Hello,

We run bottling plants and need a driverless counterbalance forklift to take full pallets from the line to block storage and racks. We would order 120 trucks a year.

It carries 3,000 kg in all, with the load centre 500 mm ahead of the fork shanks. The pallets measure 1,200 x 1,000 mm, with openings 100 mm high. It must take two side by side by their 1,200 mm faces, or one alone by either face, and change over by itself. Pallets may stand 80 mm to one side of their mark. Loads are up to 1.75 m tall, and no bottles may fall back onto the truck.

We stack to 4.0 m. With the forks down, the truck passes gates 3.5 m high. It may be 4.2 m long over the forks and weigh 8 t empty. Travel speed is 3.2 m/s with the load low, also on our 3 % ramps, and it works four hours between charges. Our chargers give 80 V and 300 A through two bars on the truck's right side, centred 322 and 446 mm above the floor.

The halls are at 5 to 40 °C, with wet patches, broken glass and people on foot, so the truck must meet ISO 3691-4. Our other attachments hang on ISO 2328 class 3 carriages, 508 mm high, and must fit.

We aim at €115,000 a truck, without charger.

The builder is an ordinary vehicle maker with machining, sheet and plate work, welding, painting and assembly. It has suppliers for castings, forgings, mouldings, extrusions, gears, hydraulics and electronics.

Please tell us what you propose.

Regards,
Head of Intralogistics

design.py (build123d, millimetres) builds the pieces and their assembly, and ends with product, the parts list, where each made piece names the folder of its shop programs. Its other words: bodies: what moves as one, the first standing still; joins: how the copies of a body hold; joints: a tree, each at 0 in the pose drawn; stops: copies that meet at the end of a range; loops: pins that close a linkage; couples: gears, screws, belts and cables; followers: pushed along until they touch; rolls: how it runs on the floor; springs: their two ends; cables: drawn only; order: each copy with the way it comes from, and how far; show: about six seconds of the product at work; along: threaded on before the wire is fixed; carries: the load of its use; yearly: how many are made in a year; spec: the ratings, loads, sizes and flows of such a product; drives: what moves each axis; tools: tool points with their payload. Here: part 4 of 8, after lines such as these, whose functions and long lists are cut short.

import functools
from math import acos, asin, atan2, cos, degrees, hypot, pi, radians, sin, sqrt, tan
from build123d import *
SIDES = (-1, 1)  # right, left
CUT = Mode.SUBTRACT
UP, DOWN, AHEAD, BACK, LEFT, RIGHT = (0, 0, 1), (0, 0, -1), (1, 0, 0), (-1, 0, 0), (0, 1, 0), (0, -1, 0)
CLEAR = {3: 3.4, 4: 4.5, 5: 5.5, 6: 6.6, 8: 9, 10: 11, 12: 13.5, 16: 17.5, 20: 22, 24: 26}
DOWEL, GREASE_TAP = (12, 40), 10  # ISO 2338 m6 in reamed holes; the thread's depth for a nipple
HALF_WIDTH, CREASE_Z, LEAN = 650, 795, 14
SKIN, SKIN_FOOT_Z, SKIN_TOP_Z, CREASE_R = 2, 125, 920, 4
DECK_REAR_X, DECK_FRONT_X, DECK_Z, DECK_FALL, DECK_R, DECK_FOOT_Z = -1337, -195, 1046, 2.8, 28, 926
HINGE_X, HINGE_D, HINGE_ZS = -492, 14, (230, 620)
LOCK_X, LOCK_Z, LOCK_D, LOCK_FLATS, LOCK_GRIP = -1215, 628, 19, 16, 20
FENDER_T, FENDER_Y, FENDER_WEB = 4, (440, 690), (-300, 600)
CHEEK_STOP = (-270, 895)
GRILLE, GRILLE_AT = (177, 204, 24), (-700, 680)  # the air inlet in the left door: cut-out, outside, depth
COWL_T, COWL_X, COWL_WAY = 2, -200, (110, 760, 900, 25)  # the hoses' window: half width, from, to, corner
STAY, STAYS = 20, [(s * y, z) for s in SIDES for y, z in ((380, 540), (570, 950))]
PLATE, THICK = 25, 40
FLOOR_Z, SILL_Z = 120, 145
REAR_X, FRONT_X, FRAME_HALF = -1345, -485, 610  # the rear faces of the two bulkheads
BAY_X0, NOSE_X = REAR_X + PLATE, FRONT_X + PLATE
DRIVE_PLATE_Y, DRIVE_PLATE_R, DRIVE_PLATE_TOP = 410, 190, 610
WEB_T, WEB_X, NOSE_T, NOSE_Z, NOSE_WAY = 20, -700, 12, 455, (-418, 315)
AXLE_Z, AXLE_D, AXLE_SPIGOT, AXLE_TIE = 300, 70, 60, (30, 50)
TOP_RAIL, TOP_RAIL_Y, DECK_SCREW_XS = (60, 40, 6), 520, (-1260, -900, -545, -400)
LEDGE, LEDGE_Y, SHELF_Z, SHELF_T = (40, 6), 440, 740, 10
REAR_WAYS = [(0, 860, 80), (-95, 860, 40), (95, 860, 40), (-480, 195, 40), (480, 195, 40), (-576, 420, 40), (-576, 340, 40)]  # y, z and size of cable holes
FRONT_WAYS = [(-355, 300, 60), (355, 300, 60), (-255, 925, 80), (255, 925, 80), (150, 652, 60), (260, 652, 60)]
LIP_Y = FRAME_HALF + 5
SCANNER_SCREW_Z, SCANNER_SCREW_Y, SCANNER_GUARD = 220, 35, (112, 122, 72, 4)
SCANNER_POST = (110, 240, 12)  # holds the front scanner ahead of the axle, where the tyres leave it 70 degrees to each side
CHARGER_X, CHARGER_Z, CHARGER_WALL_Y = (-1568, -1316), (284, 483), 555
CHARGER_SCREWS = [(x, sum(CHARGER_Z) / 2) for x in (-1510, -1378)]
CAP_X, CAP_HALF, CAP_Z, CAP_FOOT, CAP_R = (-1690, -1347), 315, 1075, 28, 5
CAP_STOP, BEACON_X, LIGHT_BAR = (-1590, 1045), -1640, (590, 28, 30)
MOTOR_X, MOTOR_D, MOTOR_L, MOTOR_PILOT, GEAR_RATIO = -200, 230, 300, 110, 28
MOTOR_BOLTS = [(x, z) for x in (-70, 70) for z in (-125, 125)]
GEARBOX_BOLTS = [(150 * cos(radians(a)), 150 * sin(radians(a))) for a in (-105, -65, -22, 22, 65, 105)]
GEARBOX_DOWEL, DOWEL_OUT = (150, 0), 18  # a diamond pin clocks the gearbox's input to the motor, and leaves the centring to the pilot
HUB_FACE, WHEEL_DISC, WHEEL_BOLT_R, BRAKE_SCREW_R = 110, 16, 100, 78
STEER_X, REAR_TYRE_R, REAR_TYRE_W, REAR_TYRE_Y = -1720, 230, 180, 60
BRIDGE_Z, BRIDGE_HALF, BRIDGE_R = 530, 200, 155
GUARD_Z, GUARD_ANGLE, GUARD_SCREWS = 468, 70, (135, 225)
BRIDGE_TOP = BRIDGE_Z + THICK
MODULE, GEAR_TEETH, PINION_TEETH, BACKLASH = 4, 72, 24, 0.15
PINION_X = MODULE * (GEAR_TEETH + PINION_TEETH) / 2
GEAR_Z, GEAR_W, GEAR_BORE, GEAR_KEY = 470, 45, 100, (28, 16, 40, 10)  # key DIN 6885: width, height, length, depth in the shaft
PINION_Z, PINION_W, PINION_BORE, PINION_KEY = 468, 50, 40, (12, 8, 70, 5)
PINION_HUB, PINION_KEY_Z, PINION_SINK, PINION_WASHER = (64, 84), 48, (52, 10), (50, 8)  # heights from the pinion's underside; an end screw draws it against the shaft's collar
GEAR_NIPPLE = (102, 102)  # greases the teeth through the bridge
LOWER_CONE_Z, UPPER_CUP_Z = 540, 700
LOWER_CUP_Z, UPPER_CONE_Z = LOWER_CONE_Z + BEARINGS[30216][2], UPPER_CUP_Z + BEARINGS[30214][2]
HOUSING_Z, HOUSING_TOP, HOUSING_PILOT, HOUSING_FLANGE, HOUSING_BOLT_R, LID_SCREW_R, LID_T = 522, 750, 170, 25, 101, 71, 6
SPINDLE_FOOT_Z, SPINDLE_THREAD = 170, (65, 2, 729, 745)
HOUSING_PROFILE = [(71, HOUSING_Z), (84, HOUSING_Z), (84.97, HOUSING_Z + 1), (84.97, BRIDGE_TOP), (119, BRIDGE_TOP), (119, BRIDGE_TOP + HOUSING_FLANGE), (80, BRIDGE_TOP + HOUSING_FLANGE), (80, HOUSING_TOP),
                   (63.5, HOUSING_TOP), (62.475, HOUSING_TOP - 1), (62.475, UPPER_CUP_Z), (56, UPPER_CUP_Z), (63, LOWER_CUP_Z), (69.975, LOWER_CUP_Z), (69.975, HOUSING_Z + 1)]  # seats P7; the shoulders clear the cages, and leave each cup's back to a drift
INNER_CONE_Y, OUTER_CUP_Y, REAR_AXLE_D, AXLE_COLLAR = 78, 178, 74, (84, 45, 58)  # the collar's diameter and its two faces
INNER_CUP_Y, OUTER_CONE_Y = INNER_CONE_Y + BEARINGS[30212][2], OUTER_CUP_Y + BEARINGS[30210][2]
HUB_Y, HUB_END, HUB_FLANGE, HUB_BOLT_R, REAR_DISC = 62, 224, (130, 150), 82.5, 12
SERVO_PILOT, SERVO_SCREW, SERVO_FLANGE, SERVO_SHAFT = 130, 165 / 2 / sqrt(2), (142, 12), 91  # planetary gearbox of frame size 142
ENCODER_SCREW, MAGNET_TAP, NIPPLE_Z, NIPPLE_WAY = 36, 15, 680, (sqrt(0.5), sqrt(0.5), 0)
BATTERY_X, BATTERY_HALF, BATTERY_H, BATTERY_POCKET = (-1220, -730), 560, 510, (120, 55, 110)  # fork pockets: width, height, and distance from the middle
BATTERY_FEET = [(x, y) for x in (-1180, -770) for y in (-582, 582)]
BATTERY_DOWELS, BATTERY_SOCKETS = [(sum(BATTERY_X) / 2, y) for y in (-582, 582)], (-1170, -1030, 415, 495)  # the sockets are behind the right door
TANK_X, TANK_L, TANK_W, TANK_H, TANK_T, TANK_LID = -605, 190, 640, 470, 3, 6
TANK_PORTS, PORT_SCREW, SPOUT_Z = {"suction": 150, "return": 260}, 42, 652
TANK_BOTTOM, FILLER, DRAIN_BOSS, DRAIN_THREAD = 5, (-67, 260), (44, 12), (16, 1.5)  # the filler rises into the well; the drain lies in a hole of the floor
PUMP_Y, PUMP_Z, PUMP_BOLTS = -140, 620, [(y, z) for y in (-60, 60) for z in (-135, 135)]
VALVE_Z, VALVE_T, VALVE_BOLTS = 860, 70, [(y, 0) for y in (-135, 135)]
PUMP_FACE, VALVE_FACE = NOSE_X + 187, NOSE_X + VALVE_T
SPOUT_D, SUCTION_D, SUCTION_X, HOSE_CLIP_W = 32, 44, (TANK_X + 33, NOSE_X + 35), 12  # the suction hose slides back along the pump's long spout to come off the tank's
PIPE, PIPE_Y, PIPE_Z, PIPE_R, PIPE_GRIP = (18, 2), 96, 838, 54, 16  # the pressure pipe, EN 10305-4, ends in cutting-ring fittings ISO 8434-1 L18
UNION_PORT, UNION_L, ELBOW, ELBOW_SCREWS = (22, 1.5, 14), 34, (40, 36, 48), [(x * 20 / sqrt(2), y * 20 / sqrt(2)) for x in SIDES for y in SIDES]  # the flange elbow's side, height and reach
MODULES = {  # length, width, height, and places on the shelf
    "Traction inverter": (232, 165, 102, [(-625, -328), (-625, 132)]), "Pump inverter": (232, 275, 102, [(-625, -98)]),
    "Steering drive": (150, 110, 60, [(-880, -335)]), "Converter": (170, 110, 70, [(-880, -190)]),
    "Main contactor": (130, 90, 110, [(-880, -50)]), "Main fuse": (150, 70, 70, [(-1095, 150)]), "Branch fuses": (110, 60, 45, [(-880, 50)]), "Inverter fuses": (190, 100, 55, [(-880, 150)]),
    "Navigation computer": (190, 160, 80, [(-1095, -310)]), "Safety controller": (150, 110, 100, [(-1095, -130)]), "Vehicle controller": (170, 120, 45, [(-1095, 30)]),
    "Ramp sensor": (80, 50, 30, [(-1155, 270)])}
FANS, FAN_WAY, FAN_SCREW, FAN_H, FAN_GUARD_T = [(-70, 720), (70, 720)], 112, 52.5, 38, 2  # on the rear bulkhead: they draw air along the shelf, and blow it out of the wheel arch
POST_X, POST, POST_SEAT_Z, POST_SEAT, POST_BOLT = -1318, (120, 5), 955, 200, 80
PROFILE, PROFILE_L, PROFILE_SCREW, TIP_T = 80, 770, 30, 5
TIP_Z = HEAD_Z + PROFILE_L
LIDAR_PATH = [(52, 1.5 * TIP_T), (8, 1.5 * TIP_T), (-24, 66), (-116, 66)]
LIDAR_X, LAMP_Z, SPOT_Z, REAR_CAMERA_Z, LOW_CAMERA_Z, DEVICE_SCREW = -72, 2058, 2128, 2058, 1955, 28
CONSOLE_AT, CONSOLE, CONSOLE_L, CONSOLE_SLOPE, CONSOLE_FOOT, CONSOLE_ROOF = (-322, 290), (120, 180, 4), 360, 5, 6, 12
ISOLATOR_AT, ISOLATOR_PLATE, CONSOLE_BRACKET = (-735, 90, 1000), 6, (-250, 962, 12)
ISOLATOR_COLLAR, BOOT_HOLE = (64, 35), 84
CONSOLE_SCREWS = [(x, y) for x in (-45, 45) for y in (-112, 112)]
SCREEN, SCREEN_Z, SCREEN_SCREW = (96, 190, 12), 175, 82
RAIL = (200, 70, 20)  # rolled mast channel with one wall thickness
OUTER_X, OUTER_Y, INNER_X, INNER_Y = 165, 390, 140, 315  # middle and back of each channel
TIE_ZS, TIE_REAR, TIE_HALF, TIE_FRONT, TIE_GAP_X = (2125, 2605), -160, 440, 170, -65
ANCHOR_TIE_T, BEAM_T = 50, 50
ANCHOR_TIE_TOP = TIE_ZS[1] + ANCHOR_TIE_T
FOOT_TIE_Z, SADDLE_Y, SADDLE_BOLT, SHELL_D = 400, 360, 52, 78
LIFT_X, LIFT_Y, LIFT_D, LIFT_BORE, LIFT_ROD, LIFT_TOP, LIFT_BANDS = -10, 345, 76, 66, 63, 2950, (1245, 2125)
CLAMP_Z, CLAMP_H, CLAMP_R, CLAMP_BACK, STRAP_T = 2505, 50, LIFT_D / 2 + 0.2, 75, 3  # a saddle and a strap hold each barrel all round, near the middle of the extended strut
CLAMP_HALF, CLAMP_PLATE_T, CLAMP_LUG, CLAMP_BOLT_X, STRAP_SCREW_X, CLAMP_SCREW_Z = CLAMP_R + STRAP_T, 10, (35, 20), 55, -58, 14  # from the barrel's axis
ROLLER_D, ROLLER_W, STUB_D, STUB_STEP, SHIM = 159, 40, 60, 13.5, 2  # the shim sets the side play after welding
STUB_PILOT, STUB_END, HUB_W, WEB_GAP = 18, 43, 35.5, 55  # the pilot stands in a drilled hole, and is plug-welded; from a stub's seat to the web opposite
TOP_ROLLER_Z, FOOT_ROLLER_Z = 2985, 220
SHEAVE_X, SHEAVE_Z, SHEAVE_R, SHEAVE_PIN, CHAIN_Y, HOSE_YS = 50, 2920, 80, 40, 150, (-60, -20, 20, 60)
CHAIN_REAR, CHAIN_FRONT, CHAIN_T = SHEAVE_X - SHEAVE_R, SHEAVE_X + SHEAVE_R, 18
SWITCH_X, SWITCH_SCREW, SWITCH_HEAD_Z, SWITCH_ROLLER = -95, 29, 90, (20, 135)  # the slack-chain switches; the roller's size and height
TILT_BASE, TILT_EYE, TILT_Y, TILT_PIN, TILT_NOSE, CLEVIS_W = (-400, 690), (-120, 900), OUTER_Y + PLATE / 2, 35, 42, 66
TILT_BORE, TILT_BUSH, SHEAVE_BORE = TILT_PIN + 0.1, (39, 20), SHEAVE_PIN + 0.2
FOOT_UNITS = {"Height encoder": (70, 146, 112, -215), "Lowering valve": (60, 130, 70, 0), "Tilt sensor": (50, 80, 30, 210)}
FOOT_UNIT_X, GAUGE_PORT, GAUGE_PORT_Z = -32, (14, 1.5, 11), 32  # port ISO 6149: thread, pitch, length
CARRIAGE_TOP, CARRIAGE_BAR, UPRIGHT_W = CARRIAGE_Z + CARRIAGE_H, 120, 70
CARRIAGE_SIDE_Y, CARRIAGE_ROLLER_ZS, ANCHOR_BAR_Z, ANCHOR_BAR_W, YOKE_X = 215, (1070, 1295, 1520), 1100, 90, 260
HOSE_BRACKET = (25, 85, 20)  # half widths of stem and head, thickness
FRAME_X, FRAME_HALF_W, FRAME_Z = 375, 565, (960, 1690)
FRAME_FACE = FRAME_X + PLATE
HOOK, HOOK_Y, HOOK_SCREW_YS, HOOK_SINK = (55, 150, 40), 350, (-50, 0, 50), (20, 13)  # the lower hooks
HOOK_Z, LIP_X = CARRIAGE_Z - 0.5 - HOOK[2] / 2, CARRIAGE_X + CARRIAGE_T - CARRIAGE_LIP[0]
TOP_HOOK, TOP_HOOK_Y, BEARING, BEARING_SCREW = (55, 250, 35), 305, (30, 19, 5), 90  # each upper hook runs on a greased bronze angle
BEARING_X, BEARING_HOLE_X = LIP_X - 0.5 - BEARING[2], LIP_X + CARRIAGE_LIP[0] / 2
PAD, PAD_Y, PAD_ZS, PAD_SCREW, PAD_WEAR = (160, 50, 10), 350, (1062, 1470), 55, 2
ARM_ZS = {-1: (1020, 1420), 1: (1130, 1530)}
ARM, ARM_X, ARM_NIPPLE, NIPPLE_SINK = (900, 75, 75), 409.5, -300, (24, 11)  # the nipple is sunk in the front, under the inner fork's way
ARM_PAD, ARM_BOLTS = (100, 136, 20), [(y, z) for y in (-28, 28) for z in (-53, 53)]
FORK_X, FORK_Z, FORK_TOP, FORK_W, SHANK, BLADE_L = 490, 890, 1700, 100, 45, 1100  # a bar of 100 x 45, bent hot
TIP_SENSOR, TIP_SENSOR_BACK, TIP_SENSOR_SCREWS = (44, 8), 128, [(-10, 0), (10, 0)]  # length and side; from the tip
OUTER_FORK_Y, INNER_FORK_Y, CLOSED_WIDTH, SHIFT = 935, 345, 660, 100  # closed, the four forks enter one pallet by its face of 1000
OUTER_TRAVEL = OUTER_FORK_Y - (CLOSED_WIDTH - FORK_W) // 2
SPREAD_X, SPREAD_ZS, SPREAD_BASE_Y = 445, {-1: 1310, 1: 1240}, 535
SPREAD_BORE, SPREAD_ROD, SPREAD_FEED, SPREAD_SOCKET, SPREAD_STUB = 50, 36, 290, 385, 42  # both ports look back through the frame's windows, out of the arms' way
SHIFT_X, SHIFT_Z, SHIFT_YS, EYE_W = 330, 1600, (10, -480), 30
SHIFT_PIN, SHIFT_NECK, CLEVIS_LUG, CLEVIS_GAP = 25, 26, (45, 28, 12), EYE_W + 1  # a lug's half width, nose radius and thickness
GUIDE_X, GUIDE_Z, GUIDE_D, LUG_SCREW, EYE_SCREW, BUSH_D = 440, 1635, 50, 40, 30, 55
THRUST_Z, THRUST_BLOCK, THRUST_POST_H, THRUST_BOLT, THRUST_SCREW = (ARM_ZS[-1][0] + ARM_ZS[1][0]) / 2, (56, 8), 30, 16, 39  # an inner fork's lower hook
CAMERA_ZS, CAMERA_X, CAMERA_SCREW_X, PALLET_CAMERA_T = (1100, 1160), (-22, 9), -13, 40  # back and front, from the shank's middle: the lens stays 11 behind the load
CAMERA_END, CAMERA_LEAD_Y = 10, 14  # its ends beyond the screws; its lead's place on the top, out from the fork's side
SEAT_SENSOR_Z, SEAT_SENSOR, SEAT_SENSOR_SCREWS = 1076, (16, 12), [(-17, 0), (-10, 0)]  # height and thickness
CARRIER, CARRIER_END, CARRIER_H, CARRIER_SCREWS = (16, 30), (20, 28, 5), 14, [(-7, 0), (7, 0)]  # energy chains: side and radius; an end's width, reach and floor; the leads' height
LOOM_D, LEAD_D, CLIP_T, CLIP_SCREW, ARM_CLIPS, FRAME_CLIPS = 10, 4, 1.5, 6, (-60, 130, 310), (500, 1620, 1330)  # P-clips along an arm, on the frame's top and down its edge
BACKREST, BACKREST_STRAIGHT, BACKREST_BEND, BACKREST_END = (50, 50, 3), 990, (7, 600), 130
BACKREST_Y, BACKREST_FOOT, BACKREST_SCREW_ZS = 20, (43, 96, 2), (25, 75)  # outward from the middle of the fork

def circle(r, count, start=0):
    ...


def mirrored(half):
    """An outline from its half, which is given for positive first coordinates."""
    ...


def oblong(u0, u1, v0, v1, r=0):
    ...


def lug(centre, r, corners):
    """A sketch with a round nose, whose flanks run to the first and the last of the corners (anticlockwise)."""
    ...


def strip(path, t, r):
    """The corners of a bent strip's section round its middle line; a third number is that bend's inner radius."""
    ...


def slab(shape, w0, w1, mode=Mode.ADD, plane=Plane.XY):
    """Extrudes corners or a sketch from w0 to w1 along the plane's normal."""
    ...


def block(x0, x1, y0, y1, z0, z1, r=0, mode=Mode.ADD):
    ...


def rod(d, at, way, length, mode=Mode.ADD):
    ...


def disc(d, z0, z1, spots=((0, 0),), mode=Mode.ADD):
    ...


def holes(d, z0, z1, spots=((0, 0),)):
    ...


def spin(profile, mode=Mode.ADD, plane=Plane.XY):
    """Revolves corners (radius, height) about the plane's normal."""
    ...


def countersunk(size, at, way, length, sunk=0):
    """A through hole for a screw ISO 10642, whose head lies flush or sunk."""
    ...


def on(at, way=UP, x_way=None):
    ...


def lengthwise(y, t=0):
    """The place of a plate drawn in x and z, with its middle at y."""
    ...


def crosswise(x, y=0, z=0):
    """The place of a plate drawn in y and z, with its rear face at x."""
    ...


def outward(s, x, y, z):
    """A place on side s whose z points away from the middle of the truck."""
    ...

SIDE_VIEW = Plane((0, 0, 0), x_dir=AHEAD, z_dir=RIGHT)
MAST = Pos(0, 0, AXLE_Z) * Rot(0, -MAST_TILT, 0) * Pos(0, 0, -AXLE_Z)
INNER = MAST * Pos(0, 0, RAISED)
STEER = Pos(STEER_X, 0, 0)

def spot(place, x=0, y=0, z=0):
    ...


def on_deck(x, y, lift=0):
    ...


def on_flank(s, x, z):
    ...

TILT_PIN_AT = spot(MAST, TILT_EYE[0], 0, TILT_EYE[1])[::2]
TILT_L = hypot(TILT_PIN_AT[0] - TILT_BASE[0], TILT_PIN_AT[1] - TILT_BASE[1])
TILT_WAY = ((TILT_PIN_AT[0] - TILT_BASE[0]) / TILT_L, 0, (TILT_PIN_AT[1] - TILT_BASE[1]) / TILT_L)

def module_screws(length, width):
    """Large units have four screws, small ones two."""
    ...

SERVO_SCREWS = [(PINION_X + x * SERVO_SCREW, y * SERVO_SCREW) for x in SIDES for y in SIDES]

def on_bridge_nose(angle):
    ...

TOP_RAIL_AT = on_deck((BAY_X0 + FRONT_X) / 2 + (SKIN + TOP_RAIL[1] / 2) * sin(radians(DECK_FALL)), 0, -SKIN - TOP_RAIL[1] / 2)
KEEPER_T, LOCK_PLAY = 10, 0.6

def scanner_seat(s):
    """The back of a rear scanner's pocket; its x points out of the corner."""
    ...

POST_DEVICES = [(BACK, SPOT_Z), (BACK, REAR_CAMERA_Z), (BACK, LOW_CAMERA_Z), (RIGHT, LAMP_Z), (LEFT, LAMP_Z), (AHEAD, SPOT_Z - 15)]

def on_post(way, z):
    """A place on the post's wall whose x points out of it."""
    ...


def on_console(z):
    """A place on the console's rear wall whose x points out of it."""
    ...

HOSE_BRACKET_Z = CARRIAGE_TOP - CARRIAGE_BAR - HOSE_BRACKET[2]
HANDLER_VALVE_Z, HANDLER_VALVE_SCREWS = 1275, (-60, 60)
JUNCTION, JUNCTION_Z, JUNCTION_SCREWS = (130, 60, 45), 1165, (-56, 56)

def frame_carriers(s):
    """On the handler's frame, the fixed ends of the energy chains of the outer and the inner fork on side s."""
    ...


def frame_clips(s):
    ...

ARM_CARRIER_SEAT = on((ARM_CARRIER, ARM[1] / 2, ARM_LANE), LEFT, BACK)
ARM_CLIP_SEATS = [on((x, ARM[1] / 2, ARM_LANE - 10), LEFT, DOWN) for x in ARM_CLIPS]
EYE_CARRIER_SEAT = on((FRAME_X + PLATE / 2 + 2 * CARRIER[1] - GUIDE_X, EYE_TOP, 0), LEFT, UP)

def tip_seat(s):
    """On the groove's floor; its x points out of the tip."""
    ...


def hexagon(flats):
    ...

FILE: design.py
ALONG_X = Plane((0, 0, 0), z_dir=AHEAD)


def clevis(x, way):
    """A fork for the tilt pin, at x; its throat opens away from way."""
    slab(lug((x, 0), 40, [(x + way * 62, -way * 34), (x + way * 62, way * 34)]), -CLEVIS_W / 2, CLEVIS_W / 2)
    block(x - 46, x + 46, -50, 50, -PLATE / 2 - 1, PLATE / 2 + 1, mode=CUT)
    holes(TILT_BORE, -CLEVIS_W, CLEVIS_W, [(x, 0)])


def make_tilt_barrel():
    with BuildPart() as part:
        clevis(0, 1)
        spin([(0, 50), (47.5, 50), (47.5, 225), (20.05, 225), (20.05, 189), (40, 189), (40, 69), (0, 69)], plane=ALONG_X)
    return part.part


def make_tilt_rod():
    with BuildPart() as part:
        clevis(TILT_L, -1)
        spin([(0, 100), (39.95, 100), (39.95, 135), (20, 135), (20, TILT_L - 55), (0, TILT_L - 55)], plane=ALONG_X)
    return part.part


def ram_ports(stroke, neck=0):
    return neck + 36, neck + stroke + 90


RAM_SOCKET = 235


def ram_tube(bore, shaft, stroke, pin, neck, play):
    """A cylinder's barrel, whose eye lies along z."""
    r, end = bore / 2 + 5, neck + stroke + 78.1
    slab(lug((0, 0), pin, [(neck + 25, -15), (neck + 25, 15)]), -EYE_W / 2, EYE_W / 2)
    spin([(0, neck + 22), (r, neck + 22), (r, end + 38), (shaft / 2 + 0.05, end + 38), (shaft / 2 + 0.05, end), (bore / 2, end), (bore / 2, neck + 45.9), (0, neck + 45.9)], plane=ALONG_X)
    holes(pin + play, -EYE_W, EYE_W)


def make_shift_barrel():
    with BuildPart() as part:
        ram_tube(50, 25, 2 * SHIFT, SHIFT_PIN, SHIFT_NECK, 0)
        disc(22, 26, 40, [(x, 0) for x in ram_ports(2 * SHIFT, SHIFT_NECK)])
        disc(14, 26, 40, [(RAM_SOCKET, 0)])  # the encoder's socket
    return part.part


SPREAD_PORTS = (SPREAD_FEED, ram_ports(OUTER_TRAVEL)[1])


def make_spread_barrel():
    """A steel pipe along its back feeds the base."""
    r, base = SPREAD_BORE / 2 + 5, ram_ports(OUTER_TRAVEL)[0] + 6
    with BuildPart() as part:
        ram_tube(SPREAD_BORE, SPREAD_ROD, OUTER_TRAVEL, 20, 0, 0.1)
        rod(10, (base, 0, -r - 6), AHEAD, SPREAD_FEED - base)
        disc(18, -SPREAD_STUB, 3 - r, [(x, 0) for x in (base, *SPREAD_PORTS)])
        disc(14, -r - 10, 3 - r, [(SPREAD_SOCKET, 0)])
    return part.part


def make_ram_rod(bore, shaft, out, length, pin, neck, play=0.1):
    piston = neck + 46 + out
    with BuildPart() as part:
        slab(lug((length, 0), pin, [(length - pin - 5, 12), (length - pin - 5, -12)]), -EYE_W / 2, EYE_W / 2)
        spin([(0, piston), (bore / 2 - 0.05, piston), (bore / 2 - 0.05, piston + 32), (shaft / 2, piston + 32), (shaft / 2, length - pin - 3), (0, length - pin - 3)], plane=ALONG_X)
        holes(pin + play, -EYE_W, EYE_W, [(length, 0)])
    return part.part


def race(r, mid, play):
    """The ball track between a roller and its hub."""
    return [(r + play, mid - 8 - play), (r + 5 + play, mid - 8 - play), (r + 5 + play, mid + 8 + play), (r + play, mid + 8 + play)]


def make_roller_hub():
    with BuildPart() as part:
        spin([(STUB_D / 2, STUB_STEP), (50, STUB_STEP), *race(50, STUB_STEP + 20, 0), (50, STUB_STEP + HUB_W), (STUB_D / 2, STUB_STEP + HUB_W)])
    return part.part


def make_roller_tyre():
    end = STUB_STEP + ROLLER_W
    with BuildPart() as part:
        spin([(50.05, STUB_STEP), *race(50, STUB_STEP + 20, 0.05), (50.05, end), (ROLLER_D / 2, end, 5), (ROLLER_D / 2, STUB_STEP, 5)])
    return part.part


def make_sheave_hub(half):
    with BuildPart() as part:
        spin([(SHEAVE_PIN / 2, -half), (32, -half), *race(32, 0, 0), (32, half), (SHEAVE_PIN / 2, half)])
    return part.part


def make_sheave_wheel(half, tread, grooves):
    rim = [p for mid, w in grooves for p in ((90, mid + w / 2 + 2), (tread, mid + w / 2), (tread, mid - w / 2), (90, mid - w / 2 - 2))]
    with BuildPart() as part:
        spin([(32.05, -half), *race(32, 0, 0.05), (32.05, half), (90, half), *rim, (90, -half)])
    return part.part


ANCHOR_THREAD, ANCHOR_TOP = (-35, 90), 134


def make_chain_anchor():
    with BuildPart() as part:
        disc(20, ANCHOR_THREAD[0], ANCHOR_THREAD[1] + 2)
        block(-13, 13, -20, 20, ANCHOR_THREAD[1] + 2, ANCHOR_TOP, 3)
    return part.part


# ---------------------------------------------------------------- Electrics and fittings, bought

def make_battery():
    (wide, high, apart), (x0, x1, low, top) = BATTERY_POCKET, BATTERY_SOCKETS
    with BuildPart() as part:
        block(*BATTERY_X, -BATTERY_HALF, BATTERY_HALF, 0, BATTERY_H, 12)
        block(BATTERY_X[0] + 20, BATTERY_X[1] - 20, -BATTERY_HALF - 42, BATTERY_HALF + 42, 0, 10, 10)
        block(x0, x1, -BATTERY_HALF - 40, -BATTERY_HALF + 6, low, top, 6)
        for k in SIDES:
            x = sum(BATTERY_X) / 2 + k * apart
            block(x - wide / 2, x + wide / 2, -700, 700, 0, high, mode=CUT)
        holes(14.5, 0, 10, BATTERY_FEET)  # ISO 273 coarse
        for x, y in BATTERY_DOWELS:  # funnels find the dowels as it is set down
            spin([(0, 0), (14, 0), (CLEAR[12] / 2, 8), (CLEAR[12] / 2, 10), (0, 10)], CUT, Plane((x, y, 0), z_dir=UP))
    return part.part


UNIT_FOOT = 6


def make_unit(length, width, height, screws):
    """A boxed unit on a base plate, with its sockets on top."""
    with BuildPart() as part:
        block(-length / 2, length / 2, -width / 2, width / 2, 0, UNIT_FOOT, 4)
        block(18 - length / 2, length / 2 - 18, -width / 2, width / 2, UNIT_FOOT, height - 12, 6)
        block(26 - length / 2, length / 2 - 26, -min(20, width / 2 - 5), min(20, width / 2 - 5), height - 12, height, 3)
        holes(CLEAR[6], 0, UNIT_FOOT, screws)
    return part.part


def make_module(name):
    length, width, height, _ = MODULES[name]
    return make_unit(length, width, height, module_screws(length, width))


def make_foot_unit(name):
    deep, width, height, _ = FOOT_UNITS[name]
    return make_unit(width, deep, height, [(s * (width / 2 - 9), 0) for s in SIDES])


GAUGE_SEAT = on((0, FOOT_UNITS["Lowering valve"][0] / 2, GAUGE_PORT_Z), LEFT, AHEAD)


def make_lowering_valve():
    """Its gauge port lies on the cylinders' side."""
    body = make_foot_unit("Lowering valve")
    with BuildPart() as part:
        add(body)
        rod(GAUGE_PORT[0], spot(GAUGE_SEAT), RIGHT, GAUGE_PORT[2] + 3, CUT)
    return part.part


LOAD_SENSOR_L = 50


def make_load_sensor():
    with BuildPart() as part:
        disc(GAUGE_PORT[0], -GAUGE_PORT[2], 0)
        slab(hexagon(22), 0, 10)
        disc(21, 10, LOAD_SENSOR_L - 12)
        disc(12, LOAD_SENSOR_L - 12, LOAD_SENSOR_L)
    return part.part

def make_chain_switch():
    """Its x points at the chain."""
    with BuildPart() as part:
        block(-20, 20, -SWITCH_SCREW - 9, SWITCH_SCREW + 9, 0, UNIT_FOOT, 4)
        block(-20, 20, -20, 20, UNIT_FOOT, SWITCH_HEAD_Z + 15, 4)
        block(-10, 20, -6.2, 6.2, SWITCH_HEAD_Z - 12, SWITCH_HEAD_Z + 15, mode=CUT)
        rod(8.05, (0, -15, SWITCH_HEAD_Z), LEFT, 30, CUT)
        holes(CLEAR[6], 0, UNIT_FOOT, [(0, k * SWITCH_SCREW) for k in SIDES])
    return part.part


def make_switch_lever():
    """The taut chain holds it back; its spring pushes a slack chain aside, and the contacts open."""
    d, z = SWITCH_ROLLER
    x = CHAIN_REAR - (CHAIN_T + d) / 2 - SWITCH_X
    with BuildPart() as part:
        slab(strip([(0, SWITCH_HEAD_Z), (x, z)], 7, 0), -6, 6, plane=SIDE_VIEW)
        rod(8, (0, -15, SWITCH_HEAD_Z), LEFT, 30)
        rod(d, (x, -16, z), LEFT, 32)
    return part.part


def make_fan():
    with BuildPart() as part:
        block(-60, 60, -60, 60, 0, FAN_H, 6)
        spin([(24, 4), (56, 4), (56, FAN_H), (24, FAN_H)], CUT)
        for a in (0, 90, 180, 270):
            with Locations(Rot(0, 0, a) * Pos(31, 31, 2)):
                Box(36, 36, 4, mode=CUT)
        holes(CLEAR[4], 0, FAN_H, [(s * FAN_SCREW, s * FAN_SCREW) for s in SIDES])
    return part.part


def make_fan_guard():
    feet = [(s * FAN_SCREW, s * FAN_SCREW) for s in SIDES]
    with BuildPart() as part:
        for r in range(12, 53, 8):
            spin(oblong(r - 1, r + 1, 0, FAN_GUARD_T))
        with Locations(Rot(0, 0, 45) * Pos(0, 0, FAN_GUARD_T / 2)):
            Box(2 * sqrt(2) * FAN_SCREW, 4, FAN_GUARD_T)
        disc(10, 0, FAN_GUARD_T, feet)
        holes(CLEAR[4], 0, FAN_GUARD_T, feet)
    return part.part


SCANNER_BODY = (112, 111)


def make_scanner():
    """Hangs head down; its back lies on x = 0."""
    width, deep = SCANNER_BODY
    with BuildPart() as part:
        block(0, deep, -width / 2, width / 2, 142, 208, 18)
        block(0, 8, -width / 2 + 5, width / 2 - 5, 200, SCANNER_SCREW_Z + 10)
        for s in SIDES:
            rod(CLEAR[6], (0, s * SCANNER_SCREW_Y, SCANNER_SCREW_Z), AHEAD, 8, CUT)
    return part.part


def make_scanner_window():
    with BuildPart() as part:
        spin([(0, 82), (34, 82), (46, 142), (0, 142)], plane=Plane((SCANNER_BODY[1] / 2, 0, 0), z_dir=UP))
    return part.part


CHARGER_DEPTH, CHARGER_BARS = 85, (-62, 62)


def bar_root(y, z, mode=Mode.ADD):
    """The part of a contact bar that is moulded in."""
    slab([(y - 10, z), (y - 18, z - 12), (y + 18, z - 12), (y + 10, z)], CHARGER_X[0] + 40, CHARGER_X[1] - 34, mode, Plane.YZ)


def make_charger_block():
    mid = sum(CHARGER_Z) / 2
    with BuildPart() as part:
        block(CHARGER_X[0], REAR_X - 5, *CHARGER_Z, 0, CHARGER_DEPTH, 6)
        block(*CHARGER_X, *CHARGER_Z, LIP_Y - CHARGER_WALL_Y + 2, CHARGER_DEPTH, 6)
        block(CHARGER_X[0] + 20, CHARGER_X[1] - 14, mid - 30, mid + 30, CHARGER_DEPTH, CHARGER_DEPTH + 10, 4)
        holes(CLEAR[8], 0, CHARGER_DEPTH + 10, CHARGER_SCREWS)
        for z in CHARGER_BARS:
            bar_root(mid + z, CHARGER_DEPTH, CUT)
    return part.part


def make_charger_bar():
    with BuildPart() as part:
        block(CHARGER_X[0] + 24, CHARGER_X[1] - 18, -24, 24, 0, 12, 4)
        bar_root(0, 0)
    return part.part


def make_panel_body(collar, height, thread, depth):
    """A device for one round hole in a panel."""
    with BuildPart() as part:
        spin([(0, -depth), (thread / 2 - 1.5, -depth), (thread / 2 - 1.5, -13), (thread / 2, -13), (thread / 2, 0), (collar / 2, 0), (collar / 2, height, 3), (0, height)])
    return part.part


def make_dome(d, z0, z1, r):
    with BuildPart() as part:
        spin([(0, z0), (d / 2, z0), (d / 2, z1, r), (0, z1)])
    return part.part


def make_isolator_handle():
    with BuildPart() as part:
        block(-38, 38, -38, 38, ISOLATOR_COLLAR[1], 76, 8)
    return part.part


def make_isolator_boot():
    """Snaps into the deck, and seals it round the isolator's collar."""
    r = BOOT_HOLE / 2
    with BuildPart() as part:
        spin([(0, -SKIN - 2), (r, -SKIN - 2), (r + 0.7, -SKIN), (r, -SKIN), (r, 0), (65, 0), (65, 3), (45, 15), (0, 15)])
        with Locations(Rot(0, -DECK_FALL, 0)):
            Cylinder(ISOLATOR_COLLAR[0] / 2 - 1.5, 60, mode=CUT)  # it is stretched over the collar
    return part.part


def make_grille():
    """Its flange lies on z = 0, and its barbs catch behind the door's sheet."""
    hole, outside, deep = (size / k for size, k in zip(GRILLE, (2, 2, 1)))
    with BuildPart() as part:
        block(-outside, outside, -outside, outside, 0, 4.5, 6)
        block(0.2 - hole, hole - 0.2, 0.2 - hole, hole - 0.2, -deep, 0, 2)
        slab(mirrored([(hole + 0.6, -SKIN), (hole - 0.2, -SKIN - 5)]), -60, 60, plane=SIDE_VIEW)
        block(3 - hole, hole - 3, 3 - hole, hole - 3, -deep, 0, 2, CUT)
        for y in range(-77, 78, 11):
            block(6 - hole, hole - 6, y - 3.5, y + 3.5, 0, 4.5, mode=CUT)
    return part.part


def make_light_bar():
    length, deep, high = LIGHT_BAR
    with BuildPart() as part:
        slab([(0, -length / 2), (0, length / 2), (-deep, length / 2, 22), (-deep, -length / 2, 22)], -high / 2, high / 2)
        for s in SIDES:
            rod(5, (0, s * 250, 0), BACK, 12, CUT)
    return part.part


DEVICE_FOOT = 8


def device_holes(reach):
    for s in SIDES:
        rod(CLEAR[5], (0, s * DEVICE_SCREW, 0), AHEAD, DEVICE_FOOT, CUT)
        rod(10, (DEVICE_FOOT, s * DEVICE_SCREW, 0), AHEAD, reach, CUT)


def make_camera(reach, deep, width, high):
    """On its own bracket, whose foot lies on x = 0."""
    with BuildPart() as part:
        block(0, DEVICE_FOOT, -37, 37, -13, 13)
        block(0, reach + 5, -16, 16, -13, 13)
        slab(oblong(-width / 2, width / 2, -high / 2, high / 2, 10), reach, reach + deep, plane=Plane.YZ)
        rod(32, (reach + deep, 0, 0), AHEAD, 8)
        device_holes(reach + deep)
    return part.part


SPOT_PIVOT, SPOT_DIP, SPOT_HALF = (80, 45), 20, 39  # the blue spot falls on the floor 6 m behind the post
LINE_PIVOT, LINE_DIP, LINE_HALF = (42, 12), 62, 44  # the red lines fall 1.2 m from the middle, beside the flanks
LAMP_ARM_T = 3


def lamp_yoke(pivot, half):
    """A foot on x = 0 and two arms, against which screws clamp the lamp once it is aimed."""
    block(0, DEVICE_FOOT, -half, half, -13, 13)
    for y in (-half - LAMP_ARM_T, half):
        slab(lug(pivot, 11, [(DEVICE_FOOT, 13), (0, 13), (0, -13), (DEVICE_FOOT, -13)]), y, y + LAMP_ARM_T, plane=SIDE_VIEW)
        rod(CLEAR[6], (pivot[0], -y, pivot[1]), RIGHT, LAMP_ARM_T, CUT)
    device_holes(10)


def lamp_threads(half):
    for s in SIDES:
        rod(6, (0, s * half, 0), (0, -s, 0), 11, CUT)


def make_spot_bracket():
    with BuildPart() as part:
        lamp_yoke(SPOT_PIVOT, SPOT_HALF)
    return part.part


def make_spot_lamp():
    """It shines along x, and swivels about y."""
    with BuildPart() as part:
        spin([(0, -30), (28, -30), (38, -12), (38, 25), (0, 25)], plane=ALONG_X)
        rod(20, (0, -SPOT_HALF, 0), LEFT, 2 * SPOT_HALF)
        lamp_threads(SPOT_HALF)
    return part.part


def make_line_bracket():
    with BuildPart() as part:
        lamp_yoke(LINE_PIVOT, LINE_HALF)
        block(0, 22, -14, 14, -135, -24, 3)  # the lamp's driver
        block(0, DEVICE_FOOT, -14, 14, -30, 0)
    return part.part


def make_line_lamp():
    """It shines along x, and swivels about y."""
    with BuildPart() as part:
        slab(oblong(-LINE_HALF, LINE_HALF, -24, 24, 8), -10, DEVICE_FOOT, plane=Plane.YZ)
        lamp_threads(LINE_HALF)
    return part.part


def make_line_lens():
    with BuildPart() as part:
        slab([(-42, -22), (42, -22), (42, 22, 30), (-42, 22, 30)], DEVICE_FOOT, 30, plane=Plane.YZ)
    return part.part


def make_lidar_base():
    with BuildPart() as part:
        block(-40, 40, -42, 42, 0, 62, 10)
        holes(5, 0, 10, [(0, s * DEVICE_SCREW) for s in SIDES])
    return part.part


def make_screen():
    width, high, t = SCREEN
    with BuildPart() as part:
        slab(oblong(-width / 2, width / 2, -high / 2, high / 2, 8), 0, t, plane=Plane.YZ)
        block(t - 1, t, 8 - width / 2, width / 2 - 8, 24 - high / 2, high / 2 - 24, mode=CUT)
        for s in SIDES:
            rod(CLEAR[4], (0, 0, s * SCREEN_SCREW), AHEAD, t, CUT)
    return part.part


def make_antenna():
    with BuildPart() as part:
        spin([(0, -CONSOLE_ROOF - 2), (6, -CONSOLE_ROOF - 2), (6, 0), (23, 0), (23, 12, 8), (0, 12)])
    return part.part


def make_grommet(hole, t):
    with BuildPart() as part:
        r = hole / 2
        spin([(r - 2, -2), (r, -2), (r + 0.7, 0), (r, 0), (r, t), (r + 3, t), (r + 3, t + 2), (r - 2, t + 2)])
    return part.part


def make_edge_trim():
    half, low, high, r = COWL_WAY
    with BuildPart() as part:
        for lip, z0, z1 in ((0.7, -2, 0), (0, 0, COWL_T), (6, COWL_T, COWL_T + 2)):
            block(-half - lip, half + lip, low - lip, high + lip, z0, z1, r + lip)
        block(3 - half, half - 3, low + 3, high - 3, -2, COWL_T + 2, r - 3, CUT)
    return part.part


def make_pallet_camera():
    half = (CAMERA_ZS[1] - CAMERA_ZS[0]) / 2
    with BuildPart() as part:
        block(*CAMERA_X, -half - CAMERA_END, half + CAMERA_END, 0, PALLET_CAMERA_T, 4)
        rod(28, (CAMERA_X[1], 0, PALLET_CAMERA_T / 2), AHEAD, 2)
        holes(CLEAR[6], 0, PALLET_CAMERA_T, [(CAMERA_SCREW_X, k * half) for k in SIDES])
    return part.part


def make_seat_sensor():
    high, t = SEAT_SENSOR
    with BuildPart() as part:
        block(*CAMERA_X, -high / 2, high / 2, 0, t, 2)
        holes(CLEAR[3], 0, t, SEAT_SENSOR_SCREWS)
    return part.part


def make_tip_sensor():
    length, side = TIP_SENSOR
    with BuildPart() as part:
        block(-length / 2, length / 2, -side / 2, side / 2, 0, side)
        for p in TIP_SENSOR_SCREWS:
            countersunk(3, (*p, side), DOWN, side)
    return part.part


def make_carrier_end():
    """An energy chain's end bracket; the chain leaves it along x."""
    width, reach, t = CARRIER_END
    with BuildPart() as part:
        block(-reach / 2, reach, -width / 2, width / 2, 0, t)
        block(reach / 2, reach, -width / 2, width / 2, 0, CARRIER_H + width / 2)
        block(reach / 2, reach, -6.5, 6.5, CARRIER_H - 6.5, CARRIER_H + 6.5, mode=CUT)
        for p in CARRIER_SCREWS:
            countersunk(4, (*p, t), DOWN, t)
    return part.part


def clip_eye(d):
    """Where the leads lie in a P-clip, whose screw stands at the origin."""
    return CLIP_SCREW + d / 2, 0, CLIP_T + d / 2


def make_p_clip(d):
    x, _, z = clip_eye(d)
    with BuildPart() as part:
        block(-5, x, -5, 5, 0, 2 * CLIP_T)
        rod(d + 2 * CLIP_T, (x, -5, z), LEFT, 10)
        rod(d, (x, -5, z), LEFT, 10, CUT)
        holes(CLEAR[4], 0, 2 * CLIP_T)
    return part.part


def make_hinge_pin():
    with BuildPart() as part:
        spin([(0, -40), (3, -40), (HINGE_D / 2, -33), (HINGE_D / 2, 0), (4, 0), (4, 28), (0, 28)])
        block(5, HINGE_D / 2, -1.2, 1.2, -33, 0)  # weld flat
    return part.part


def make_hinge_socket(s):
    with BuildPart() as part:
        spin([(4.08, 0), (HINGE_D / 2, 0), (HINGE_D / 2, 33), (3, 40), (0, 40), (0, 30), (4.08, 30)])
        block(-30, -4.5, -s * SKIN / 2, -s * (SKIN / 2 + 3), 0, 33)  # leaf, behind the door
    return part.part


def make_lock_barrel():
    with BuildPart() as part:
        disc(LOCK_D, -LOCK_GRIP + 0.2, 0)
        block(-12, 12, -LOCK_FLATS / 2, LOCK_FLATS / 2, -30, 0, mode=Mode.INTERSECT)
        disc(26, 0, 3)
        spin([(0, -LOCK_GRIP), (5.05, -LOCK_GRIP), (5.05, -4), (6.6, -4), (6.6, 3), (0, 3)], CUT)
    return part.part


def make_lock_plug():
    with BuildPart() as part:
        spin([(0, -LOCK_GRIP), (5, -LOCK_GRIP), (5, -3.95), (6.5, -3.95), (6.5, 3), (0, 3)])
        block(-3, 3, -3, 3, -LOCK_GRIP - 3, -LOCK_GRIP)
        block(-4, 4, -0.8, 0.8, -2, 3, mode=CUT)
    return part.part


def make_lock_tongue():
    with BuildPart() as part:
        block(-9, 45, -8, 8, -LOCK_GRIP - 2.5, -LOCK_GRIP, 5)
        block(-3, 3, -3, 3, -LOCK_GRIP - 3, 0, mode=CUT)
    return part.part


# ---------------------------------------------------------------- Where each copy stands; pairs are listed right side first

HERE = Location()
DRIVES = [outward(s, 0, DRIVE_PLATE_Y + PLATE, AXLE_Z) for s in SIDES]
MOTORS = [on((MOTOR_X, s * DRIVE_PLATE_Y, AXLE_Z), (0, -s, 0), AHEAD) for s in SIDES]
HUBS = [outward(s, STEER_X, 0, REAR_TYRE_R) for s in SIDES]
SERVO = STEER * Pos(PINION_X, 0, BRIDGE_TOP)
MESH = Rot(0, 0, 180 / PINION_TEETH)
PINION = STEER * Pos(PINION_X, 0, PINION_Z) * MESH
BRIDGE = Pos(STEER_X, 0, BRIDGE_Z)
FLIP = Rot(180, 0, 0)
OUT_OF_WALL = Rot(0, 90, 0)
TANK = Pos(TANK_X, 0, SILL_Z)
DRAIN = TANK * Pos(0, 0, TANK_BOTTOM) * FLIP
FAN_WALL = crosswise(BAY_X0)
PUMP = crosswise(NOSE_X, PUMP_Y, PUMP_Z)
PUMP_PORT = crosswise(PUMP_FACE, PIPE_Y, PUMP_Z)
SCANNERS = [scanner_seat(s) for s in SIDES] + [Pos(AXLE_TIE[0] / 2, 0, 0)]
CHARGER = lengthwise(-CHARGER_WALL_Y)
LOCKS = [on((LOCK_X, s * HALF_WIDTH, LOCK_Z), (0, s, 0), BACK) for s in SIDES]
HINGES = [Pos(HINGE_X, s * (HALF_WIDTH - SKIN / 2), z) for s in SIDES for z in HINGE_ZS]
ISOLATOR_SEAT = Pos(*ISOLATOR_AT)
CABLE_WAYS = [(d, crosswise(REAR_X, y, z)) for y, z, d in REAR_WAYS] + [(d, crosswise(FRONT_X, y, z)) for y, z, d in FRONT_WAYS]
STOPS = [outward(s, CAP_STOP[0], CAP_HALF, CAP_STOP[1]) for s in SIDES] + [on_flank(s, *CHEEK_STOP) for s in SIDES]
BEACON = Pos(BEACON_X, 0, CAP_Z)
POST_AXIS = Pos(POST_X, 0, 0)
DEVICES = [POST_AXIS * on_post(way, z) for way, z in POST_DEVICES]
SPOT_AIM = DEVICES[0] * Pos(SPOT_PIVOT[0], 0, SPOT_PIVOT[1]) * Rot(0, SPOT_DIP, 0)
LINE_AIMS = [seat * Pos(LINE_PIVOT[0], 0, LINE_PIVOT[1]) * Rot(0, LINE_DIP, 0) for seat in DEVICES[3:5]]
TIP = Pos(POST_X, 0, TIP_Z)
LIDAR = TIP * Pos(LIDAR_X, 0, LIDAR_PATH[-1][1] + TIP_T / 2)
DESK = on_deck(*CONSOLE_AT)
CONSOLE_AXIS = DESK * Pos(0, 0, CONSOLE_FOOT) * Rot(0, CONSOLE_SLOPE, 0)
ROOF = CONSOLE_AXIS * Pos(0, 0, CONSOLE_L) * Rot(0, -CONSOLE_SLOPE, 0)
SCREEN_AT = CONSOLE_AXIS * on_console(SCREEN_Z)
TILT_RAMS = [on((TILT_BASE[0], s * TILT_Y, TILT_BASE[1]), RIGHT, TILT_WAY) for s in SIDES]
TILT_PINS = [on((x, s * (TILT_Y + CLEVIS_W / 2), z), (0, -s, 0), AHEAD) for x, z in (TILT_BASE, TILT_PIN_AT) for s in SIDES]
LIFT_RAMS = [Pos(LIFT_X, s * LIFT_Y, FOOT_TIE_Z + THICK) for s in SIDES]
TOP_ROLLERS = [MAST * on((INNER_X, s * (OUTER_Y - RAIL[2]), TOP_ROLLER_Z), (0, -s, 0), AHEAD) for s in SIDES]
FOOT_ROLLERS = [INNER * outward(s, OUTER_X, INNER_Y, FOOT_ROLLER_Z) for s in SIDES]
CARRIAGE_ROLLERS = [MAST * outward(s, INNER_X, CARRIAGE_SIDE_Y + PLATE, z) for s in SIDES for z in CARRIAGE_ROLLER_ZS]
ROLLERS = TOP_ROLLERS + FOOT_ROLLERS + CARRIAGE_ROLLERS
SHEAVES = INNER * on((SHEAVE_X, 0, SHEAVE_Z), LEFT, AHEAD)
ANCHORS = [MAST * Pos(SHEAVE_X + k * SHEAVE_R, s * CHAIN_Y, z) for k, z in ((-1, TIE_ZS[1]), (1, ANCHOR_BAR_Z)) for s in SIDES]
HOSE_CLAMPS = [MAST * Pos(CHAIN_REAR, 0, TIE_ZS[1] + ANCHOR_TIE_T / 2), MAST * on((CHAIN_FRONT, 0, HOSE_BRACKET_Z + HOSE_BRACKET[2] / 2), UP, BACK)]
CHAIN_SWITCHES = [MAST * Pos(SWITCH_X, s * CHAIN_Y, ANCHOR_TIE_TOP) for s in SIDES]
BARREL_CLAMPS = [MAST * Pos(LIFT_X, s * LIFT_Y, CLAMP_Z) for s in SIDES]
CLAMP_PLATES = [MAST * outward(s, LIFT_X, LIFT_Y + CLAMP_HALF, CLAMP_Z) for s in SIDES]
FOOT_SEATS = {name: MAST * on((FOOT_UNIT_X, y, FOOT_TIE_Z + THICK), UP, LEFT) for name, (*_, y) in FOOT_UNITS.items()}
LOAD_SENSOR = FOOT_SEATS["Lowering valve"] * GAUGE_SEAT
HOOKS = [MAST * crosswise(FRAME_X - HOOK[0], s * HOOK_Y, HOOK_Z) * Rot(0, 0, 180) for s in SIDES]
TOP_HOOKS = [MAST * on((BEARING_X, s * TOP_HOOK_Y, CARRIAGE_TOP + BEARING[2]), UP, RIGHT) for s in SIDES]
PADS = [MAST * crosswise(FRAME_X - PAD[2], s * PAD_Y, z) for z in PAD_ZS for s in SIDES]
T_RAILS = [MAST * crosswise(FRAME_FACE, 0, z) for s in SIDES for z in ARM_ZS[s]]
ARMS = [MAST * on((ARM_X, s * (OUTER_FORK_Y + (FORK_W - ARM[0]) / 2), z), AHEAD, (0, s, 0)) for s in SIDES for z in ARM_ZS[s]]
ARM_PADS = [MAST * crosswise(FORK_X - ARM_PAD[2], s * OUTER_FORK_Y, z) for s in SIDES for z in ARM_ZS[s]]
THRUST_BLOCKS = [MAST * crosswise(FRAME_FACE, s * INNER_FORK_Y, THRUST_Z) for s in SIDES]
FORK_YS = [s * y for y in (OUTER_FORK_Y, INNER_FORK_Y) for s in SIDES]
FORKS = [MAST * on((FORK_X, y, FORK_Z), RIGHT, AHEAD) for y in FORK_YS]
BACKRESTS = [MAST * Pos(FORK_X + SHANK / 2, y + BACKREST_Y * y / abs(y), FORK_TOP) for y in FORK_YS]
BACKREST_TUBES = [foot * Pos(BACKREST[0] / 2 - BACKREST[2] - BACKREST_FOOT[0] / 2, 0) for foot in BACKRESTS]
FORK_EYES = [MAST * on((GUIDE_X, s * INNER_FORK_Y, GUIDE_Z), RIGHT, AHEAD) for s in SIDES]
FORK_HANDS = (*SIDES, 0, 0)
TIP_SENSORS = [fork * tip_seat(s) for fork, s in zip(FORKS, FORK_HANDS)]
HANDLER_FRAME = MAST * crosswise(FRAME_X)
FIXED_ENDS = [HANDLER_FRAME * frame_carriers(s)[k] for k in (0, 1) for s in SIDES]
MOVING_ENDS = [arm * ARM_CARRIER_SEAT for arm in ARMS[1:3]] + [eye * EYE_CARRIER_SEAT * Rot(0, 0, 90 - 90 * s) for eye, s in zip(FORK_EYES, SIDES)]
LOOM_CLIPS = [arm * seat for arm in ARMS[1:3] for seat in ARM_CLIP_SEATS]
LEAD_CLIPS = [HANDLER_FRAME * seat for s in SIDES for seat in frame_clips(s)]
SPREAD_RAMS = [MAST * on((SPREAD_X, -s * SPREAD_BASE_Y, SPREAD_ZS[s]), AHEAD, (0, s, 0)) for s in SIDES]
SPREAD_L, SHIFT_L = OUTER_FORK_Y + SPREAD_BASE_Y, SHIFT_YS[0] - SHIFT_YS[1]
SHIFT_RAM = MAST * on((SHIFT_X, SHIFT_YS[0], SHIFT_Z), UP, RIGHT)
CLEVISES = [MAST * on((SHIFT_X, y, SHIFT_Z), UP, way) for y, way in zip(SHIFT_YS, (BACK, AHEAD))]
RAM_EYES = [*SPREAD_RAMS, *[ram * Pos(SPREAD_L, 0, 0) * FLIP for ram in SPREAD_RAMS]]
PALLET_CAMERAS, SEAT_SENSORS = [[MAST * outward(s, FORK_X + SHANK / 2, OUTER_FORK_Y + FORK_W / 2, z) for s in SIDES] for z in (sum(CAMERA_ZS) / 2, SEAT_SENSOR_Z)]
CAMERA_GUARDS = [MAST * on((FORK_X + SHANK / 2, s * (OUTER_FORK_Y + FORK_W / 2), 0), (0, s, 0), (-s, 0, 0)) for s in SIDES]
HANDLER_VALVE = MAST * on((FRAME_X, 0, HANDLER_VALVE_Z), BACK, UP)
JUNCTION_AT = MAST * on((FRAME_X, 0, JUNCTION_Z), BACK, LEFT)


def spread(frames, spots, z=0, turn=HERE):
    """A pattern of places on each of the frames."""
    return [frame * Pos(*p, z) * turn for frame in frames for p in spots]


PLACES = {
    # frame
    "Floor": [Pos(0, 0, FLOOR_Z)],
    "Rear bulkhead": [crosswise(REAR_X)],
    "Front bulkhead": [crosswise(FRONT_X)],
    "Drive plate": [lengthwise(s * (DRIVE_PLATE_Y + PLATE / 2), PLATE) for s in SIDES],
    "Nose plate": [Pos(0, 0, NOSE_Z)],
    "Side web": [lengthwise(s * TOP_RAIL_Y, WEB_T) for s in SIDES],
    "Drive gusset": [lengthwise(s * (DRIVE_PLATE_Y + PLATE / 2), WEB_T) for s in SIDES],
    "Axle bar": [on((0, 0, AXLE_Z), LEFT)],
    "Axle tie": [Pos(0, 0, FLOOR_Z)],
    "Scanner post": [crosswise(AXLE_TIE[0] / 2 - SCANNER_POST[2])],
    "Tilt bracket": [Pos(TILT_BASE[0], 0, TILT_BASE[1]) * lengthwise(s * TILT_Y, PLATE) for s in SIDES],
    "Steering bridge": [BRIDGE],
    "Bridge gusset": [Pos(REAR_X, 0, BRIDGE_TOP) * lengthwise(s * (BRIDGE_HALF - 8 - PLATE / 2), PLATE) for s in SIDES],
    "Top rail": [Pos(0, s * TOP_RAIL_Y, 0) * TOP_RAIL_AT for s in SIDES],
    "Deck tab": [on_deck(DECK_SCREW_XS[3], s * TOP_RAIL_Y, -SKIN - TOP_RAIL[1] / 2) for s in SIDES],
    "Right ledge": [Pos(0, -LEDGE_Y, SHELF_Z)],
    "Left ledge": [Pos(0, LEDGE_Y, SHELF_Z)],
    "Post seat": [Pos(POST_X, 0, POST_SEAT_Z)],
    "Door keeper": [Pos(0, 0, LOCK_Z + KEEPER_T / 2) * FLIP, Pos(0, 0, LOCK_Z - KEEPER_T / 2)],
    "Console bracket": [lengthwise(CONSOLE_AT[1] + y, CONSOLE_BRACKET[2]) for _, y in CONSOLE_SCREWS[:2]],
    "Cowl stay": spread([crosswise(NOSE_X)], STAYS),
    "Fender web": [lengthwise(s * (FENDER_Y[0] + 2 * FENDER_T), FENDER_T) for s in SIDES],
    "Fender": [Pos(0, s * sum(FENDER_Y) / 2, 0) for s in SIDES],
    "Right cheek": [HERE],
    "Left cheek": [HERE],
    "Small cable bush": [way for d, way in CABLE_WAYS if d == 40],
    "Middle cable bush": [way for d, way in CABLE_WAYS if d == 60],
    "Large cable bush": [way for d, way in CABLE_WAYS if d == 80],
    # wheel drives
    "Gearbox housing": DRIVES,
    "Gearbox hub": DRIVES,
    "Gearbox input": spread(DRIVES, [(MOTOR_X, 0)]),
    "Gearbox dowel": spread(DRIVES, [GEARBOX_DOWEL], DOWEL_OUT - DOWEL[1]),
    "Gearbox bolt": spread(DRIVES, GEARBOX_BOLTS, -PLATE, FLIP),
    "Traction stator": MOTORS,
    "Traction rotor": MOTORS,
    "Motor bolt": spread(MOTORS, MOTOR_BOLTS, 18),
    "Brake magnet": spread(MOTORS, [(0, 0)], MOTOR_L),
    "Brake disc": spread(MOTORS, [(0, 0)], MOTOR_L + 0.3),
    "Brake screw": spread(MOTORS, circle(BRAKE_SCREW_R, 3), MOTOR_L + 45),
    "Front rim": DRIVES,
    "Front tyre": DRIVES,
    "Front wheel bolt": spread(DRIVES, circle(WHEEL_BOLT_R, 8), HUB_FACE + WHEEL_DISC),
    # steering
    "Steering housing": [STEER],
    "Housing bolt": spread([STEER], circle(HOUSING_BOLT_R, 8, 22.5), BRIDGE_TOP + HOUSING_FLANGE),
    "Lower bearing cup": [STEER * Pos(0, 0, LOWER_CUP_Z) * FLIP],
    "Lower bearing cone": [STEER * Pos(0, 0, LOWER_CUP_Z) * FLIP],
    "Upper bearing cup": [STEER * Pos(0, 0, UPPER_CUP_Z)],
    "Upper bearing cone": [STEER * Pos(0, 0, UPPER_CUP_Z)],
    "Inner hub bearing cup": spread(HUBS, [(0, 0)], INNER_CUP_Y, FLIP),
    "Inner hub bearing cone": spread(HUBS, [(0, 0)], INNER_CUP_Y, FLIP),
    "Outer hub bearing cup": spread(HUBS, [(0, 0)], OUTER_CUP_Y),
    "Outer hub bearing cone": spread(HUBS, [(0, 0)], OUTER_CUP_Y),
    "Grease nipple": [STEER * on((0, 0, NIPPLE_Z), NIPPLE_WAY) * Pos(0, 0, HOUSING_PROFILE[6][0])],
    "Spindle seal": [STEER * Pos(0, 0, HOUSING_Z + 2)],
    "Steering spindle": [STEER],
    "Spindle nut": [STEER * Pos(0, 0, UPPER_CONE_Z)],
    "Steering gear": [STEER * Pos(0, 0, GEAR_Z)],
    "Gear key": [STEER * Pos(0, 0, GEAR_Z + GEAR_W / 2)],
    "Rear axle": [on((STEER_X, 0, REAR_TYRE_R), LEFT, AHEAD)],
    "Axle set screw": [STEER * Pos(0, 0, REAR_TYRE_R - REAR_AXLE_D / 2 - 20) * FLIP],
    "Encoder lid": [STEER * Pos(0, 0, HOUSING_TOP)],
    "Lid screw": spread([STEER], circle(LID_SCREW_R, 4, 45), HOUSING_TOP + LID_T),
    "Steering encoder": [STEER * Pos(0, 0, HOUSING_TOP + LID_T)],

    "Encoder magnet": [STEER * Pos(0, 0, SPINDLE_THREAD[3])],
    "Encoder screw": spread([STEER], circle(ENCODER_SCREW, 2, 90), HOUSING_TOP + LID_T + 4),
    "Steering motor": [SERVO],
    "Steering output": [SERVO * MESH],
    "Steering motor screw": spread([STEER], SERVO_SCREWS, BRIDGE_TOP + SERVO_FLANGE[1]),
    "Steering pinion": [PINION],
    "Pinion key": [PINION * Pos(0, 0, PINION_KEY_Z)],
    "Pinion washer": [PINION * Pos(0, 0, PINION_SINK[1]) * FLIP],
    "Pinion screw": [PINION * Pos(0, 0, PINION_SINK[1] - PINION_WASHER[1]) * FLIP],
    "Gear nipple": [BRIDGE * Pos(*GEAR_NIPPLE, THICK)],
    "Gear guard": [BRIDGE],
    "Guard screw": [BRIDGE * on_bridge_nose(angle) * Pos(0, 0, SKIN) for angle in GUARD_SCREWS],
    "Rear hub": HUBS,
    "Hub seal": spread(HUBS, [(0, 0)], HUB_Y + 2),
    "Hub nut": spread(HUBS, [(0, 0)], OUTER_CONE_Y),
    "Hub cap": spread(HUBS, [(0, 0)], HUB_END - 9),
    "Rear rim": HUBS,
    "Rear tyre": HUBS,
    "Rear wheel bolt": spread(HUBS, circle(HUB_BOLT_R, 6), HUB_FLANGE[1] + REAR_DISC),
    # hydraulic supply
    "Pump motor": [PUMP],
    "Gear pump": [PUMP],
    "Pump bolt": spread([PUMP], PUMP_BOLTS, 14),
    "Valve block": [crosswise(NOSE_X, 0, VALVE_Z)],
    "Valve screw": spread([crosswise(NOSE_X, 0, VALVE_Z)], VALVE_BOLTS, VALVE_T),
    "Pipe union": [crosswise(VALVE_FACE, PIPE_Y, PIPE_Z)],
    "Pressure pipe": [Pos(0, PIPE_Y, 0)],
    "Flange elbow": [PUMP_PORT],
    "Elbow screw": spread([PUMP_PORT], ELBOW_SCREWS, ELBOW[1]),
    "Suction hose": [crosswise(SUCTION_X[0], TANK_PORTS["suction"], SPOUT_Z)],
    "Hose clip": [crosswise(x, TANK_PORTS["suction"], SPOUT_Z) for x in (SUCTION_X[0] + 6, SUCTION_X[1] - 6 - HOSE_CLIP_W)],
    "Tank half": [TANK * Rot(0, 0, 180), TANK],
    "Tank end": [TANK * Rot(0, 0, 180), TANK],
    "Tank lid": [TANK * Pos(0, 0, TANK_H)],
    "Drain boss": [DRAIN],
